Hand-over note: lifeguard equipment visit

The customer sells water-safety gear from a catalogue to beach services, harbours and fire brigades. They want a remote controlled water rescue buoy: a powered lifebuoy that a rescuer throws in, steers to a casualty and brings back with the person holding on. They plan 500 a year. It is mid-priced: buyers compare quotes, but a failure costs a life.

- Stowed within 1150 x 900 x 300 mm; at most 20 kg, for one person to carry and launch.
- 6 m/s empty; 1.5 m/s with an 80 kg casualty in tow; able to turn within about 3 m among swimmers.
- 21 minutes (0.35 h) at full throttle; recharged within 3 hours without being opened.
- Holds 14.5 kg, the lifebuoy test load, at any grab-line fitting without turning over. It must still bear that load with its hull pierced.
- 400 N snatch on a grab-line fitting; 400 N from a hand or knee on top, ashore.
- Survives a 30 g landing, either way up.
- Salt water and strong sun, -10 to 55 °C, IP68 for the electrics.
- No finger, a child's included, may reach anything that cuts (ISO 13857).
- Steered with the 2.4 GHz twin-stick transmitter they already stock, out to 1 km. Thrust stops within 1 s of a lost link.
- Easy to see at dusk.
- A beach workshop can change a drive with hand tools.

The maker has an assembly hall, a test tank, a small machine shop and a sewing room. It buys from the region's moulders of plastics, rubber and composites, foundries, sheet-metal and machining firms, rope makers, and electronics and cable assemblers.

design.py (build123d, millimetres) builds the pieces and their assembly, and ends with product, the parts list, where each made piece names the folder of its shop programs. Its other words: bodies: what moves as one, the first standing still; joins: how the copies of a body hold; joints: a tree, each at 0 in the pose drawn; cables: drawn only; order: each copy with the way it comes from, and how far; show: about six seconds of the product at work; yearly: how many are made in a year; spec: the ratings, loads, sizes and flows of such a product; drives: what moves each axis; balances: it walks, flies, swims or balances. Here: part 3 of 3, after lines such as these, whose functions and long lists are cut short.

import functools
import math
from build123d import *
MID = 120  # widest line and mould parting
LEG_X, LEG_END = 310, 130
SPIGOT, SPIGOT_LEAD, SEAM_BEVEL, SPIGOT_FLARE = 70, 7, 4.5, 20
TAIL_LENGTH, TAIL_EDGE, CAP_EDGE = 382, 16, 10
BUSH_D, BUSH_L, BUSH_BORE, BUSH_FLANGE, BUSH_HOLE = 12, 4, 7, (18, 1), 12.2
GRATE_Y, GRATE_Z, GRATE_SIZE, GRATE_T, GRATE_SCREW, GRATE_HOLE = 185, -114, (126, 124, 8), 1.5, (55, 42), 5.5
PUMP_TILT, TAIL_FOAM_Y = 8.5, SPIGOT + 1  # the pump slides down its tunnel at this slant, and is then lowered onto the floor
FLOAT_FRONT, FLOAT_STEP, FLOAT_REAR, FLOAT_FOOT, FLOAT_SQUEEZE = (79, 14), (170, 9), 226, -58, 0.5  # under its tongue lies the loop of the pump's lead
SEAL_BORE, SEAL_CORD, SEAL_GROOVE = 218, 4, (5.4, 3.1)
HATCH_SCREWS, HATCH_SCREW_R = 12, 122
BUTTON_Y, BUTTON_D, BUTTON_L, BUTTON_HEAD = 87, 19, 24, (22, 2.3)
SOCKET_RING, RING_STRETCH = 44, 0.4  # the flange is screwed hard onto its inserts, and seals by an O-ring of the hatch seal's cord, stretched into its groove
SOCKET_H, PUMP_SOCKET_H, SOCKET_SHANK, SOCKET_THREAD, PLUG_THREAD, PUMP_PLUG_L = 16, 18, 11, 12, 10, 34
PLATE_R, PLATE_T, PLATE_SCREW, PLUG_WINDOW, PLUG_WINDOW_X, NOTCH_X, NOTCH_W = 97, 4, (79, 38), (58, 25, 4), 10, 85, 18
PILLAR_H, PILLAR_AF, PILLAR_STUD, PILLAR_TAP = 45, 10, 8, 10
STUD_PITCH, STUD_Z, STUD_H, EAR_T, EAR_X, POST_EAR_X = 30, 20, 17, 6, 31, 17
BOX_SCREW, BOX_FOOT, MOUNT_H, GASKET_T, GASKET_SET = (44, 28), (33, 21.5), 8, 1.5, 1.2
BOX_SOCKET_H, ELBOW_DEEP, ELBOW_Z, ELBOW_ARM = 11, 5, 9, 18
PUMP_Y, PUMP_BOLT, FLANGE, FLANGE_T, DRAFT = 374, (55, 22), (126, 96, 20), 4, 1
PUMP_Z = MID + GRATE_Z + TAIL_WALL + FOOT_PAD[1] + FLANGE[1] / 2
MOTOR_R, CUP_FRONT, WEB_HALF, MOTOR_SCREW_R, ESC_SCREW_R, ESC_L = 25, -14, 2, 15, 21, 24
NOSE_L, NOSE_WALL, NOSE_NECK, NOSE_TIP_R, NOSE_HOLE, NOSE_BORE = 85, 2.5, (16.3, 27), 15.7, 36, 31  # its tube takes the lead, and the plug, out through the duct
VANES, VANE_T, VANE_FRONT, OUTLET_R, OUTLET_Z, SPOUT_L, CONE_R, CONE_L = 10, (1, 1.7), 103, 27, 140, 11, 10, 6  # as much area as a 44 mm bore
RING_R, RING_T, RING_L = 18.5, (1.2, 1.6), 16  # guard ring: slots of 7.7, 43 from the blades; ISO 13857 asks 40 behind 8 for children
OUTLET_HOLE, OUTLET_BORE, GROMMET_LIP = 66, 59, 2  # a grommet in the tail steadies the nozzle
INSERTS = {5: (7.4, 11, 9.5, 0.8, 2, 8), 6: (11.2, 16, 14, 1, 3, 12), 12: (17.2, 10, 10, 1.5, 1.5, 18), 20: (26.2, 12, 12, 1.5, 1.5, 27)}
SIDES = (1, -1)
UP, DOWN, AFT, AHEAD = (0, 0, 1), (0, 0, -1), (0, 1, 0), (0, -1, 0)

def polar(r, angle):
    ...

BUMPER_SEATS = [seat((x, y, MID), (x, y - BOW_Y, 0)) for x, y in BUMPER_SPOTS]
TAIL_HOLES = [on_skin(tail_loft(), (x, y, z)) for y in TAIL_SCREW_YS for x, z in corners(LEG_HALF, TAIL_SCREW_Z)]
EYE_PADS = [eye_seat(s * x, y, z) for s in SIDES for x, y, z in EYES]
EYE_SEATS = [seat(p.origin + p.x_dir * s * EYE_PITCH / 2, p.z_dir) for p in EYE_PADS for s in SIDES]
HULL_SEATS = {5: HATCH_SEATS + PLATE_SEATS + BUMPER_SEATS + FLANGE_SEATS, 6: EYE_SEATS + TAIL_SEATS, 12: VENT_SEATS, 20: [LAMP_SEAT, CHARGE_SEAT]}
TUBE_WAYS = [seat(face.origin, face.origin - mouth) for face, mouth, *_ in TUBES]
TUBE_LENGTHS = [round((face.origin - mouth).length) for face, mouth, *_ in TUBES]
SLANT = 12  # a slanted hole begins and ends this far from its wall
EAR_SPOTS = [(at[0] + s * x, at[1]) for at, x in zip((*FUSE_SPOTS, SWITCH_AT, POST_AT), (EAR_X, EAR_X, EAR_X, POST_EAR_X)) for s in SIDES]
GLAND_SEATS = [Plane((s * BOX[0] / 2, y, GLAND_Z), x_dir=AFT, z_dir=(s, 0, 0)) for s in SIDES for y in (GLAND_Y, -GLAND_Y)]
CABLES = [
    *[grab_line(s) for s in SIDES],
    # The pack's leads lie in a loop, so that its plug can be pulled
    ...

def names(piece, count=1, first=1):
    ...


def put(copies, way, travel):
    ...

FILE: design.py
def put_each(piece, seats, travel, first=1):
    return [put([name], p.z_dir, travel) for name, p in zip(names(piece, len(seats), first), seats)]


def bearing(n):
    return [f"Bearing {ring} ring-{n}" for ring in ("outer", "inner")]


SIDE_NAMES = ("Port", "Starboard")
TUBE_NAMES = ["Port conduit-1", "Starboard conduit-1", "Lamp tube-1", "Charge tube-1", "Vent tube-1"]
HULL_INSERTS = [name for thread, seats in HULL_SEATS.items() for name in names(f"M{thread} insert", len(seats))]


def pump_steps(k):
    """Each pump is bolted together and tried on the bench, and goes onto the leg in its tail."""
    n, side = k + 1, SIDE_NAMES[k]
    one, four = lambda piece: [f"{piece}-{n}"], lambda piece: names(piece, 4, 4 * k + 1)
    return [
        {"group": f"{side} rotor", "steps": [
            {"put": one("Rotor hub")}, put(one("Motor rotor"), AHEAD, 20), put(one("Pump shaft"), AHEAD, 70), put(one("Cross pin"), DOWN, 20)]},
        {"group": f"{side} stator", "steps": [{"put": one("Motor stator")}, put(one("Phase plug"), AHEAD, 20)]},
        {"group": f"{side} duct", "steps": [{"put": one("Intake duct")}, put(one("Nose grommet"), AHEAD, 15), put(one("Duct gasket"), DOWN, 10)]},
        {"group": f"{side} pump", "steps": [
            {"put": one("Motor carrier")}, put(bearing(2 * k + 1), AHEAD, 30), put(bearing(2 * k + 2), AFT, 15),
            put([f"@{side} stator"], AFT, 75), put(four("Motor screw"), AHEAD, 25), put([f"@{side} rotor"], AFT, 65),
            put(one("Shaft collar"), AHEAD, 15), put(names("Set screw", 1, 2 * k + 1), DOWN, 25),
            put([f"{side} impeller-1"], AFT, 35), put(one("Impeller washer"), AFT, 15), put(one("Impeller nut"), AFT, 15), put(names("Set screw", 1, 2 * k + 2), DOWN, 30),
            put(one("Speed controller"), AHEAD, 15), put(one("Nose cone"), AHEAD, 15), put(names("Nose screw", 2, 2 * k + 1), AHEAD, 90),
            put([f"@{side} duct"], AHEAD, 130), put(one("Jet nozzle"), AFT, 110),
            put(four("Pump washer"), AFT, 20), put(four("Pump screw"), AFT, 35), put(four("Pump nut"), AHEAD, 15)]},
        {"group": f"{side} tail", "steps": [
            {"put": one("Tail")}, {"put": one("Tail foam"), "in_place": "poured"}, put(one("Nozzle grommet"), AFT, 15),
            {**put([f"@{side} pump"], (0, *polar(1, 180 - PUMP_TILT)), TAIL_LENGTH + 20),
             "turn": {"at": [SIDES[k] * LEG_X, LEG_END + TAIL_LENGTH, PUMP_Z], "axis": [-1, 0, 0], "angle": PUMP_TILT}},
            put(four("Duct washer"), DOWN, 15), put(four("Duct screw"), DOWN, 25),
            put(one("Intake grate"), DOWN, 20), put(four("Grate screw"), DOWN, 25), put(one("Tail float"), AHEAD, FLOAT_REAR + 10)]},
        {"group": f"{side} socket", "steps": [{"put": one("Pump socket")}, put(one("Socket gasket"), AHEAD, 10)]},
        put([f"@{side} socket"], AFT, 20), put(four("Socket screw"), AFT, 20),
        put(one("Pump plug"), AFT, 20),  # it hangs on the pump's lead, and is coupled just before the tail slides on
        put([f"@{side} tail"], AFT, SPIGOT + 55), *[step for piece in ("Tail bush", "Tail screw") for step in put_each(piece, TAIL_HOLES, 20, len(TAIL_HOLES) * k + 1)],
    ]


ORDER = [
    {"put": ["Hull-1"]},
    *[put([name], way.z_dir, length + 2 * SLANT) for name, way, length in zip(TUBE_NAMES, TUBE_WAYS, TUBE_LENGTHS)],
    *[step for thread, seats in HULL_SEATS.items() for step in put_each(f"M{thread} insert", seats, 20)],
    {"put": ["Bow foam-1"], "in_place": "poured"},  # by a hose through a leg's filling hole, with the hull standing on its stem
    *[{"put": [f"{side} leg foam-1"], "in_place": "poured"} for side in SIDE_NAMES],
    put(names("Foam plug", 2), AFT, 15),
    *pump_steps(0), *pump_steps(1),
    put(["Bow lamp-1", "Lamp lens-1"], AHEAD, 30), put(["Socket washer-1", *names("Vent washer", 2)], AFT, 10),
    put(["Charge socket-1"], AFT, 30), put(["Charge cap-1"], AFT, 20), put(names("Vent", 2), AFT, 30),
    put(names("Plate pillar", 4), UP, 130), put(["Battery cradle-1"], UP, 240), put(["Battery pack-1"], UP, 240), put(["Battery pad-1"], UP, 90),
    {"group": "box lid", "steps": [{"put": ["Box lid-1"]}, put(["Radio receiver-1", "Satellite module-1"], DOWN, 15)]},
    {"group": "control box", "steps": [
        {"put": ["Control box-1"]}, *[put([name], p.z_dir, 15) for name, p in zip(("Signal socket-1", "Lamp socket-1", "Signal socket-2", "Cable gland-1"), GLAND_SEATS)],
        *[put([name], -p.z_dir, 12) for name, p in zip(names("Gland nut", 4), GLAND_SEATS)], put(["Main board-1"], UP, 40), put(names("Board screw", 4), UP, 40)]},
    # The plate is built and tried on the bench, and goes into the bay with all that stands on it
    {"group": "plate", "steps": [
        {"put": ["Battery plate-1"]}, put([*names("Fuse holder", 2), "Main switch-1", "Minus post-1"], UP, 20), put(names("Ear screw", len(EAR_SPOTS)), UP, 40),
        put(names("Rubber mount", 4), UP, 20), put(["@control box"], UP, 40), put(names("Mount washer", 4), UP, 50), put(names("Mount screw", 4), UP, 50),
        put(["Box gasket-1"], UP, 30), put(["@box lid"], UP, 40), put(names("Box screw", 4), UP, 40),
        put(names("Pump fuse", 2), UP, 30), put(["Bus link-1"], UP, 30), put(names("Battery lug", 2), UP, 30),
        put(names("Stud washer", 4), UP, 30), put(names("Stud nut", 4), UP, 30)]},
    put(["@plate"], UP, 90), put(names("Plate screw", 4), UP, 90),
    *[put([name], p.z_dir, 8) for name, p in zip(("Signal plug-1", "Lamp plug-1", "Signal plug-2"), GLAND_SEATS)],
    put([*names("Fuse lug", 2), "Pump lug-1"], UP, 60), put(["Pump lug-2"], UP, 60), put(["Control lug-1"], UP, 60), put(names("Stud washer", 3, 5), UP, 60), put(names("Stud nut", 3, 5), UP, 60),
    put(["Charge plug-1", "Battery plug-1"], UP, 90),
    {"group": "hatch", "steps": [
        {"put": ["Hatch lid-1"]}, put(["Button collar-1"], UP, 10), put(["Button guard-1"], UP, 10), put(["Power button-1"], UP, 35),
        put(["Button nut-1"], DOWN, 25), put(["Hatch seal-1"], DOWN, 15)]},
    put(["@hatch"], UP, 40), put(names("Hatch screw", HATCH_SCREWS), UP, 20), put(names("Screw cap", HATCH_SCREWS), UP, 10),
    put(["Bumper-1"], AHEAD, 60), *put_each("Bumper screw", BUMPER_SEATS, 25), *put_each("Line eye", EYE_PADS, 15), *put_each("Eye screw", EYE_SEATS, 25),
    put([f"{side} reflector-1" for side in SIDE_NAMES], UP, 20),
]


# ======== Product

def thread(d, pitch, start, end, male=True, x=0, y=0):
    return {"male": male, "d": d, "pitch": pitch, "from": [x, y, start], "to": [x, y, end]}


def made(folder, material, finish, **more):
    return {"folder": folder, "material": material, "finish": finish, **more}


def bought(name, material, finish, grams, *threads, **more):
    return {"bought": name, "material": material, "finish": finish, "grams": grams, **({"threads": list(threads)} if threads else {}), **more}


def standard(name):
    return {"bought": name, "material": "stainless steel 316", "finish": "stainless steel"}


def rotor_body(k):
    parts = ("Motor rotor", "Rotor hub", "Pump shaft", "Cross pin", "Shaft collar", "Impeller washer", "Impeller nut")
    return [f"{piece}-{k + 1}" for piece in parts] + [f"{SIDE_NAMES[k]} impeller-1"] + names("Set screw", 2, 2 * k + 1) + names("Bearing inner ring", 2, 2 * k + 1)


RED, STEEL, BLACK = "#e2102e plastic", "stainless steel", "black plastic"
MOTOR = "frameless flooded brushless outrunner motor 5050, 29.6 V 1200 W 310 rpm/V, sensorless, epoxy-coated stator"
LAMP = "IP68 LED lamp M20x1.5, 9 to 36 V 3 W, with a 30 x 2 O-ring in its flange"
BEARING = "flanged ball bearing F688-2RS 8 x 16 x 5, nitrogen-alloyed stainless rings, ceramic balls, marine grease"
RESIN = "two-part polyurethane resin, poured, expands rigid and closed-cell to 40 kg/m3"
ENCLOSURE = "IP67 polycarbonate enclosure 100 x 68 x 44"
STUDS = [thread(6, 1, STUD_Z + STUD_H, STUD_Z, x=s * STUD_PITCH / 2) for s in SIDES]
RATED, PEAK, RPM = 1.2, 2.4, 8000  # N m at 41 A and at the controller's 80 A; the motor turns the impeller directly
PLUG_ON, PUMP_PLUG_ON = (thread(18, 1, high, high - SOCKET_THREAD) for high in (SOCKET_H, PUMP_SOCKET_H))
CAP_ON = thread(18, 1, 0, PLUG_THREAD, False)
BOX_SOCKET_THREADS, BOX_POLES = [thread(12, 1.5, -8, 0), thread(8, 1, BOX_SOCKET_H, 4)], (("Signal", 3), ("Lamp", 4))

product = {
    "name": "Remote controlled water rescue buoy",
    "yearly": 500,
    "pieces": {
        "Hull": made("hull", "HDPE", RED),
        "Tail": made("tail", "HDPE", RED),
        "Bumper": made("bumper", "rubber EPDM", "black rubber"),
        "Hatch lid": made("hatch_lid", "ASA", "white plastic"),
        "Intake grate": made("intake_grate", "stainless steel 316", STEEL),
        "Tail float": made("tail_float", "foam", "white foam"),
        "Duct gasket": made("duct_gasket", "foam", "black foam"),
        "Intake duct": made("intake_duct", "PP-GF30", BLACK),
        "Motor carrier": made("motor_carrier", "PPS-GF40", BLACK),
        "Jet nozzle": made("jet_nozzle", "PP-GF30", BLACK),
        "Nose cone": made("nose_cone", "PP-GF30", BLACK),
        "Pump shaft": made("pump_shaft", "stainless steel 316", STEEL),
        "Shaft collar": made("shaft_collar", "stainless steel 316", STEEL),
        "Rotor hub": made("rotor_hub", "stainless steel 316", STEEL),
        "Port impeller": made("port_impeller", "stainless steel 316", STEEL),
        "Starboard impeller": made("starboard_impeller", "stainless steel 316", STEEL),
        "Battery cradle": made("battery_cradle", "foam", "dark grey foam"),
        "Battery pad": made("battery_pad", "foam", "dark grey foam"),
        "Battery plate": made("battery_plate", "aluminium 5052-H32", "aluminium"),
        "Bus link": made("bus_link", "copper", "tin"),
        "Main board": made("main_board", "FR4", "green plastic"),

        **{f"M{d} insert": bought(f"blind knurled heat-set insert M{d}x{pitch}, {knurl} x {length}, for a {hole} hole", "stainless steel 316", STEEL, grams, thread(d, pitch, 0, -deep, False))
           for (d, (hole, length, deep, pitch, _, knurl)), grams in zip(INSERTS.items(), (2.2, 8.5, 11, 24))},
        **{f"{side} conduit": bought("HDPE tube 28 x 2, cut to length", "HDPE", BLACK, 73) for side in SIDE_NAMES},
        **{f"{what} tube": bought("HDPE tube 25 x 1.5, cut to length", "HDPE", BLACK, 7) for what in ("Lamp", "Charge")},
        "Vent tube": bought("HDPE tube 16 x 2, cut to length", "HDPE", BLACK, 6),
        **{f"{where} foam": bought(RESIN, "polyurethane resin", "#e8d9a0 plastic", grams) for where, grams in (("Port leg", 200), ("Starboard leg", 200), ("Bow", 256), ("Tail", 157))},
        "Tail bush": bought(f"flanged compression limiter for M6, {BUSH_D} x {BUSH_L}, flange {BUSH_FLANGE[0]}", "stainless steel 316", STEEL, 4),
        **{f"{side} reflector": bought("self-adhesive marine reflective tape 45 x 162", "PVC", "#f2c4cc plastic", 4, flexible=True) for side in SIDE_NAMES},
        "Foam plug": bought("spin-weld plug 16", "HDPE", RED, 2),
        "Line eye": bought("oblong pad eye 60 x 15, 5 mm bow", "stainless steel 316", STEEL, 22),
        "Bow lamp": bought(LAMP, "aluminium 6061-T6", BLACK, 45, thread(20, 1.5, -11, 0)),
        "Lamp lens": bought(LAMP, "PC", "#cfd2d8 plastic", 5),
        "Charge socket": bought("IP68 panel socket M20x1.5, 2 poles, 60 V 20 A", "PA6-GF30", BLACK, 16, thread(20, 1.5, -SOCKET_SHANK, 0), PLUG_ON),
        "Charge cap": bought("IP68 socket cap M18x1 with seal", "PA6-GF30", BLACK, 5, CAP_ON),
        "Vent": bought("IP68 membrane vent M12x1.5", "PA6", BLACK, 3, thread(12, 1.5, -10, 0)),
        "Socket washer": bought("sealing washer 20.5 x 34 x 3, EPDM on a stainless backing", "rubber EPDM", "black rubber", 6),  # drawn as one ring, like the next
        "Vent washer": bought("sealing washer 12.5 x 24 x 3, EPDM on a stainless backing", "rubber EPDM", "black rubber", 3),
        "Nozzle grommet": bought(f"open grommet for a {OUTLET_HOLE} mm hole, bore {OUTLET_BORE}", "rubber EPDM", "black rubber", 7),
        "Nose grommet": bought(f"open grommet for a {NOSE_HOLE} mm hole, bore {NOSE_BORE}", "rubber EPDM", "black rubber", 3),
        "Pump socket": bought("IP68 square-flange bulkhead socket with an O-ring groove, keyed, 2 x 70 A, 100 A peak, and 3 signal poles, potted leads", "PA6-GF30", BLACK, 45, PUMP_PLUG_ON),
        "Socket gasket": {"bought": f"ORING {SOCKET_RING}x{SEAL_CORD}", "material": "silicone", "finish": "orange rubber"},
        "Pump plug": bought("IP68 cable plug M18x1, keyed, 2 x 70 A, 100 A peak, and 3 signal poles", "PA6-GF30", BLACK, 28, CAP_ON),
        "Motor stator": bought(MOTOR, "electrical steel M270-35A", "#2f6b4f paint", 225, *[thread(4, 0.7, WEB_HALF, WEB_HALF + 7, False, *polar(MOTOR_SCREW_R, 45 + 90 * k)) for k in range(4)]),
        "Phase plug": bought("IP68 keyed plug with sealing lips, 3 poles, 80 A", "TPU", BLACK, 6),  # its lips and pins are not drawn
        "Motor rotor": bought(MOTOR, "stainless steel 430", "blackened steel", 160),
        "Bearing outer ring": bought(BEARING, "stainless steel 420", STEEL, 3),  # with the balls and seals
        "Bearing inner ring": bought(BEARING, "stainless steel 420", STEEL, 1.2),
        "Cross pin": bought("slotted spring pin ISO 8752 3 x 16", "stainless spring steel 301", STEEL, 0.6),  # drawn as fitted, without its slot
        "Speed controller": bought("reversible sensorless brushless speed controller 36 V 80 A, potted in an epoxy-coated aluminium cup, with a sealed motor socket", "aluminium 6061-T6", "#2a56a8 paint", 105),
        "Battery pack": bought("lithium-ion battery pack 8S6P 21700 tabless power cells, 29.6 V 30 Ah, 200 A protection board, 175 A fuse and thermistor, fused 20 A charge port, sealed case with lifting strap",
                               "PC-ABS V0", "#27488f plastic", 4200),
        "Battery plug": bought("keyed latching battery plug, 2 poles, 200 A, and a signal pole", "PA6-GF30 V0", "yellow plastic", 45),
        "Charge plug": bought("keyed latching charge plug, 2 poles, 30 A", "PA6-GF30 V0", "yellow plastic", 7),
        "Fuse holder": bought("MIDI fuse holder 58 V 200 A, M6 studs, shrouded outlet", "PBT-GF30 V0", BLACK, 46, *STUDS),
        "Pump fuse": bought("MIDI fuse 58 V 60 A", "copper", "#e0c030 plastic", 5),
        "Main switch": bought("potted solid-state main switch 60 V 200 A with precharge, minus lead, 2 A fused outlet and button input: press for on, hold 3 s for off",
                              "PBT-GF30 V0", "dark grey plastic", 90, *STUDS),
        "Minus post": bought("insulated terminal post M6 200 A", "PBT-GF30 V0", BLACK, 22, thread(6, 1, STUD_Z + STUD_H, STUD_Z)),
        "Battery lug": bought("tinned crimp lug 16 mm2 M6", "copper", "tin", 7),
        "Fuse lug": bought("tinned crimp lug 6 mm2 M6, with a shrink sleeve on its barrel", "copper", "tin", 4),  # the sleeve is not drawn
        "Pump lug": bought("tinned crimp lug 6 mm2 M6, 90 degrees", "copper", "tin", 4),
        "Control lug": bought("tinned crimp lug 2.5 mm2 M6, 90 degrees", "copper", "tin", 2),
        "Plate pillar": bought("hexagon spacer M5 x 45, male and female", "aluminium 6061-T6", "aluminium", 10,
                               thread(5, 0.8, -PILLAR_STUD, 0), thread(5, 0.8, PILLAR_H, PILLAR_H - PILLAR_TAP, False)),
        "Control box": bought(f"{ENCLOSURE}, base, drilled to order", "PC", "light grey plastic", 66),
        "Box lid": bought(f"{ENCLOSURE}, lid", "PC", "light grey plastic", 22),
        "Box gasket": bought(f"{ENCLOSURE}, lid gasket", "silicone", "orange rubber", 2),
        "Rubber mount": bought("vibration mount 10 x 8, M4 stud cut to 4, and M4 hole", "rubber NR", "black rubber", 3, thread(4, 0.7, -PLATE_T, 0), thread(4, 0.7, MOUNT_H, MOUNT_H - 4.5, False)),
        "Mount washer": bought("bonded sealing washer 4.3 x 9, stainless with an EPDM lip", "stainless steel 316", STEEL, 0.5),  # its lip is not drawn
        # Three poles for the pumps and four for the lamp, so that they can't be mixed up
        **{f"{what} socket": bought(f"IP67 M8 panel socket, {poles} poles, fixing thread M12x1.5, with O-ring and leads", "brass C360", "nickel", 9, *BOX_SOCKET_THREADS) for what, poles in BOX_POLES},
        **{f"{what} plug": bought(f"IP67 angled M8 cable plug, {poles} poles", "TPU", BLACK, 6, thread(8, 1, 0, ELBOW_DEEP, False)) for what, poles in BOX_POLES},
        "Cable gland": bought("IP68 cable gland M12x1.5 with a multiple sealing insert, 3 x 2 mm", "PA6", "grey plastic", 4, thread(12, 1.5, -8, 0)),  # drawn as one piece
        "Gland nut": bought("gland lock nut M12x1.5", "PA6", "grey plastic", 0.6, thread(12, 1.5, 0, 4.5, False)),
        "Radio receiver": bought("2.4 GHz radio receiver 5 V 0.1 A, S.BUS and telemetry, built-in antennas", "ABS", BLACK, 12),
        "Satellite module": bought("GNSS receiver with patch antenna and compass, 5 V 0.06 A", "ABS", "#d8c8a8 plastic", 16),
        "Hatch seal": {"bought": f"ORING {SEAL_BORE}x{SEAL_CORD}", "material": "silicone", "finish": "orange rubber"},
        "Button collar": bought("sealing collar for a 19 mm push button", "rubber EPDM", "black rubber", 2),
        "Button guard": bought("guard ring for a 19 mm push button", "stainless steel 316", STEEL, 15),
        "Power button": bought("IP68 flat momentary push button switch 19 mm, 36 V 2 A, with O-ring and plug-in lead", "stainless steel 316", STEEL, 24,
                               thread(BUTTON_D, 1, -BUTTON_L / 2, 0)),  # drawn as one piece, without its travel
        "Button nut": bought("panel nut M19x1", "stainless steel 316", STEEL, 3, thread(BUTTON_D, 1, 0, 3, False)),
        "Screw cap": bought("push-in cover cap 15 for a 3 mm hexagon socket", "PP", "white plastic", 0.15),
        # Machine screws and set screws carry a nylon locking patch
        **{f"{what} screw": standard("ISO7380 M5x10") for what in ("Bumper", "Plate", "Hatch")},
        "Socket screw": standard("ISO7380 M5x12"),
        **{f"{what} screw": standard("ISO7380 M6x16") for what in ("Eye", "Tail")},
        **{f"{what} screw": standard("TAPPING 4.8x19") for what in ("Grate", "Duct")},
        "Duct washer": bought("large plain washer ISO 7093, 5.3 x 15 x 1.2", "stainless steel 316", STEEL, 1.5),
        "Pump screw": standard("ISO4762 M5x25"),
        "Pump washer": standard("ISO7089 M5"),
        "Pump nut": standard("ISO7040 M5"),
        "Motor screw": standard("ISO4762 M4x10"),
        "Set screw": standard("ISO4026 M4x5"),
        "Impeller washer": standard("ISO7089 M6"),
        "Impeller nut": standard("ISO7040 M6"),  # 3 N m: 150 MPa in the thread's relief
        "Nose screw": standard("TAPPING 3.5x38"),
        "Ear screw": standard("ISO7380 M4x10"),
        "Stud washer": standard("ISO7089 M6"),
        "Stud nut": standard("ISO7040 M6"),
        "Mount screw": standard("ISO7380 M4x8"),
        "Board screw": standard("TAPPING 2.9x8"),
        "Box screw": standard("TAPPING 2.9x13"),
    },
    "bodies": {"hull": ["Hull-1"], "port rotor": rotor_body(0), "starboard rotor": rotor_body(1)},
    "joins": [
        # The inserts are pressed in hot, and the plastic flows into their knurls
        *[[name, "Hull-1", "press"] for name in HULL_INSERTS],
        *[[name, "Hull-1", "weld"] for name in TUBE_NAMES],  # pushed in over a guide rod; each end is fused in sight with a hot mandrel, before the inserts go in
        *[[name, "Hull-1", "weld"] for name in names("Foam plug", 2)],  # spin welded
        *[[f"{side} reflector-1", "Hull-1", "glue"] for side in SIDE_NAMES],  # self-adhesive, on flame-treated plastic
        *[[f"{grommet} grommet-{n}", f"{wall}-{n}", "snap"] for n in (1, 2) for grommet, wall in (("Nozzle", "Tail"), ("Nose", "Intake duct"))],
        # Each bearing is pressed in by its flange. Shoulder and collar take the thrust; a removable retaining compound keeps the inner rings from creeping
        *[[ring, f"{piece}-{k // 2 + 1}", how] for k in range(4) for ring, piece, how in zip(bearing(k + 1), ("Motor carrier", "Pump shaft"), ("press", "glue"))],
        *[[f"Phase plug-{n}", f"Motor stator-{n}", "glue"] for n in (1, 2)],  # potted in epoxy
        *[[f"Motor rotor-{n}", f"Rotor hub-{n}", "press"] for n in (1, 2)],
        *[[f"Cross pin-{n}", f"{piece}-{n}", "press"] for n in (1, 2) for piece in ("Rotor hub", "Pump shaft")],
        *[[name, "Battery pack-1", "press"] for name in ("Battery plug-1", "Charge plug-1")],  # pushed in by hand, and held by their own latches
        *[[cap, screw, "press"] for cap, screw in zip(names("Screw cap", HATCH_SCREWS), names("Hatch screw", HATCH_SCREWS))],
        *[[name, "Box lid-1", "glue"] for name in ("Radio receiver-1", "Satellite module-1")],  # double-sided foam tape
    ],
    "joints": [{"name": f"{side.lower()} impeller", "type": "hinge", "on": "hull", "moves": f"{side.lower()} rotor", "at": [s * LEG_X, PUMP_Y, PUMP_Z], "axis": list(AFT)}
               for s, side in zip(SIDES, SIDE_NAMES)],
    "drives": [{"joint": f"{side.lower()} impeller", "by": [f"Motor stator-{k + 1}", f"Motor rotor-{k + 1}"], "rated": RATED, "peak": PEAK, "speed": 6 * RPM, "brake": False}
               for k, side in enumerate(SIDE_NAMES)],
    "balances": True,
    "cables": CABLES,
    "order": ORDER,
    "show": [
        {"light": True, "seconds": 0.5},
        {"move": {"port impeller": -1440, "starboard impeller": 1440}, "seconds": 2, "steady": True},
        {"move": {"port impeller": -2520, "starboard impeller": 360}, "seconds": 1.5, "steady": True},
        {"move": {"port impeller": -3960, "starboard impeller": 1800}, "seconds": 2, "steady": True},
    ],
    "spec": {
        "size": [1017, 800, 260],
        "grams": 15000,
        "volts": 29.6, "watts": 2400, "run_hours": 0.35,  # at full throttle; mixed running, at a mean of 1000 W, lasts 50 minutes
        "ip": 68, "use": "boat, outdoor, wet", "celsius": [-10, 55], "rpm": RPM,
        "flows": [{"of": "water", "bar": 0.5, "in": [s * LEG_X, LEG_END + GRATE_Y, MID + GRATE_Z + 2],
                   "out": [s * LEG_X, PUMP_Y + OUTLET_Z - 2, PUMP_Z + (RING_R + OUTLET_R) / 2]} for s in SIDES],
        "loads": [
            {"on": "Line eye-1", "newtons": 400, "way": [-0.5, 0.87, 0]}, {"on": "Line eye-2", "newtons": 400, "way": list(AFT)},  # a snatch on a grab line; the steady tow is 232 N at most
            {"on": "Hatch lid-1", "newtons": 400, "way": list(DOWN)},  # a hand or knee on it, ashore
            {"on": "Tail-1", "newtons": 720, "way": list(DOWN), "at": [LEG_X, 365, MID + 66.5]},  # a tail with its pump at 30 g
            {"on": "Battery plate-1", "newtons": 1240, "way": list(UP)},  # the pack at 30 g, in an upside-down landing
            *[{"on": f"{side} impeller-1", "newtons": 130, "way": list(AHEAD)} for side in SIDE_NAMES],
        ],
    },
}
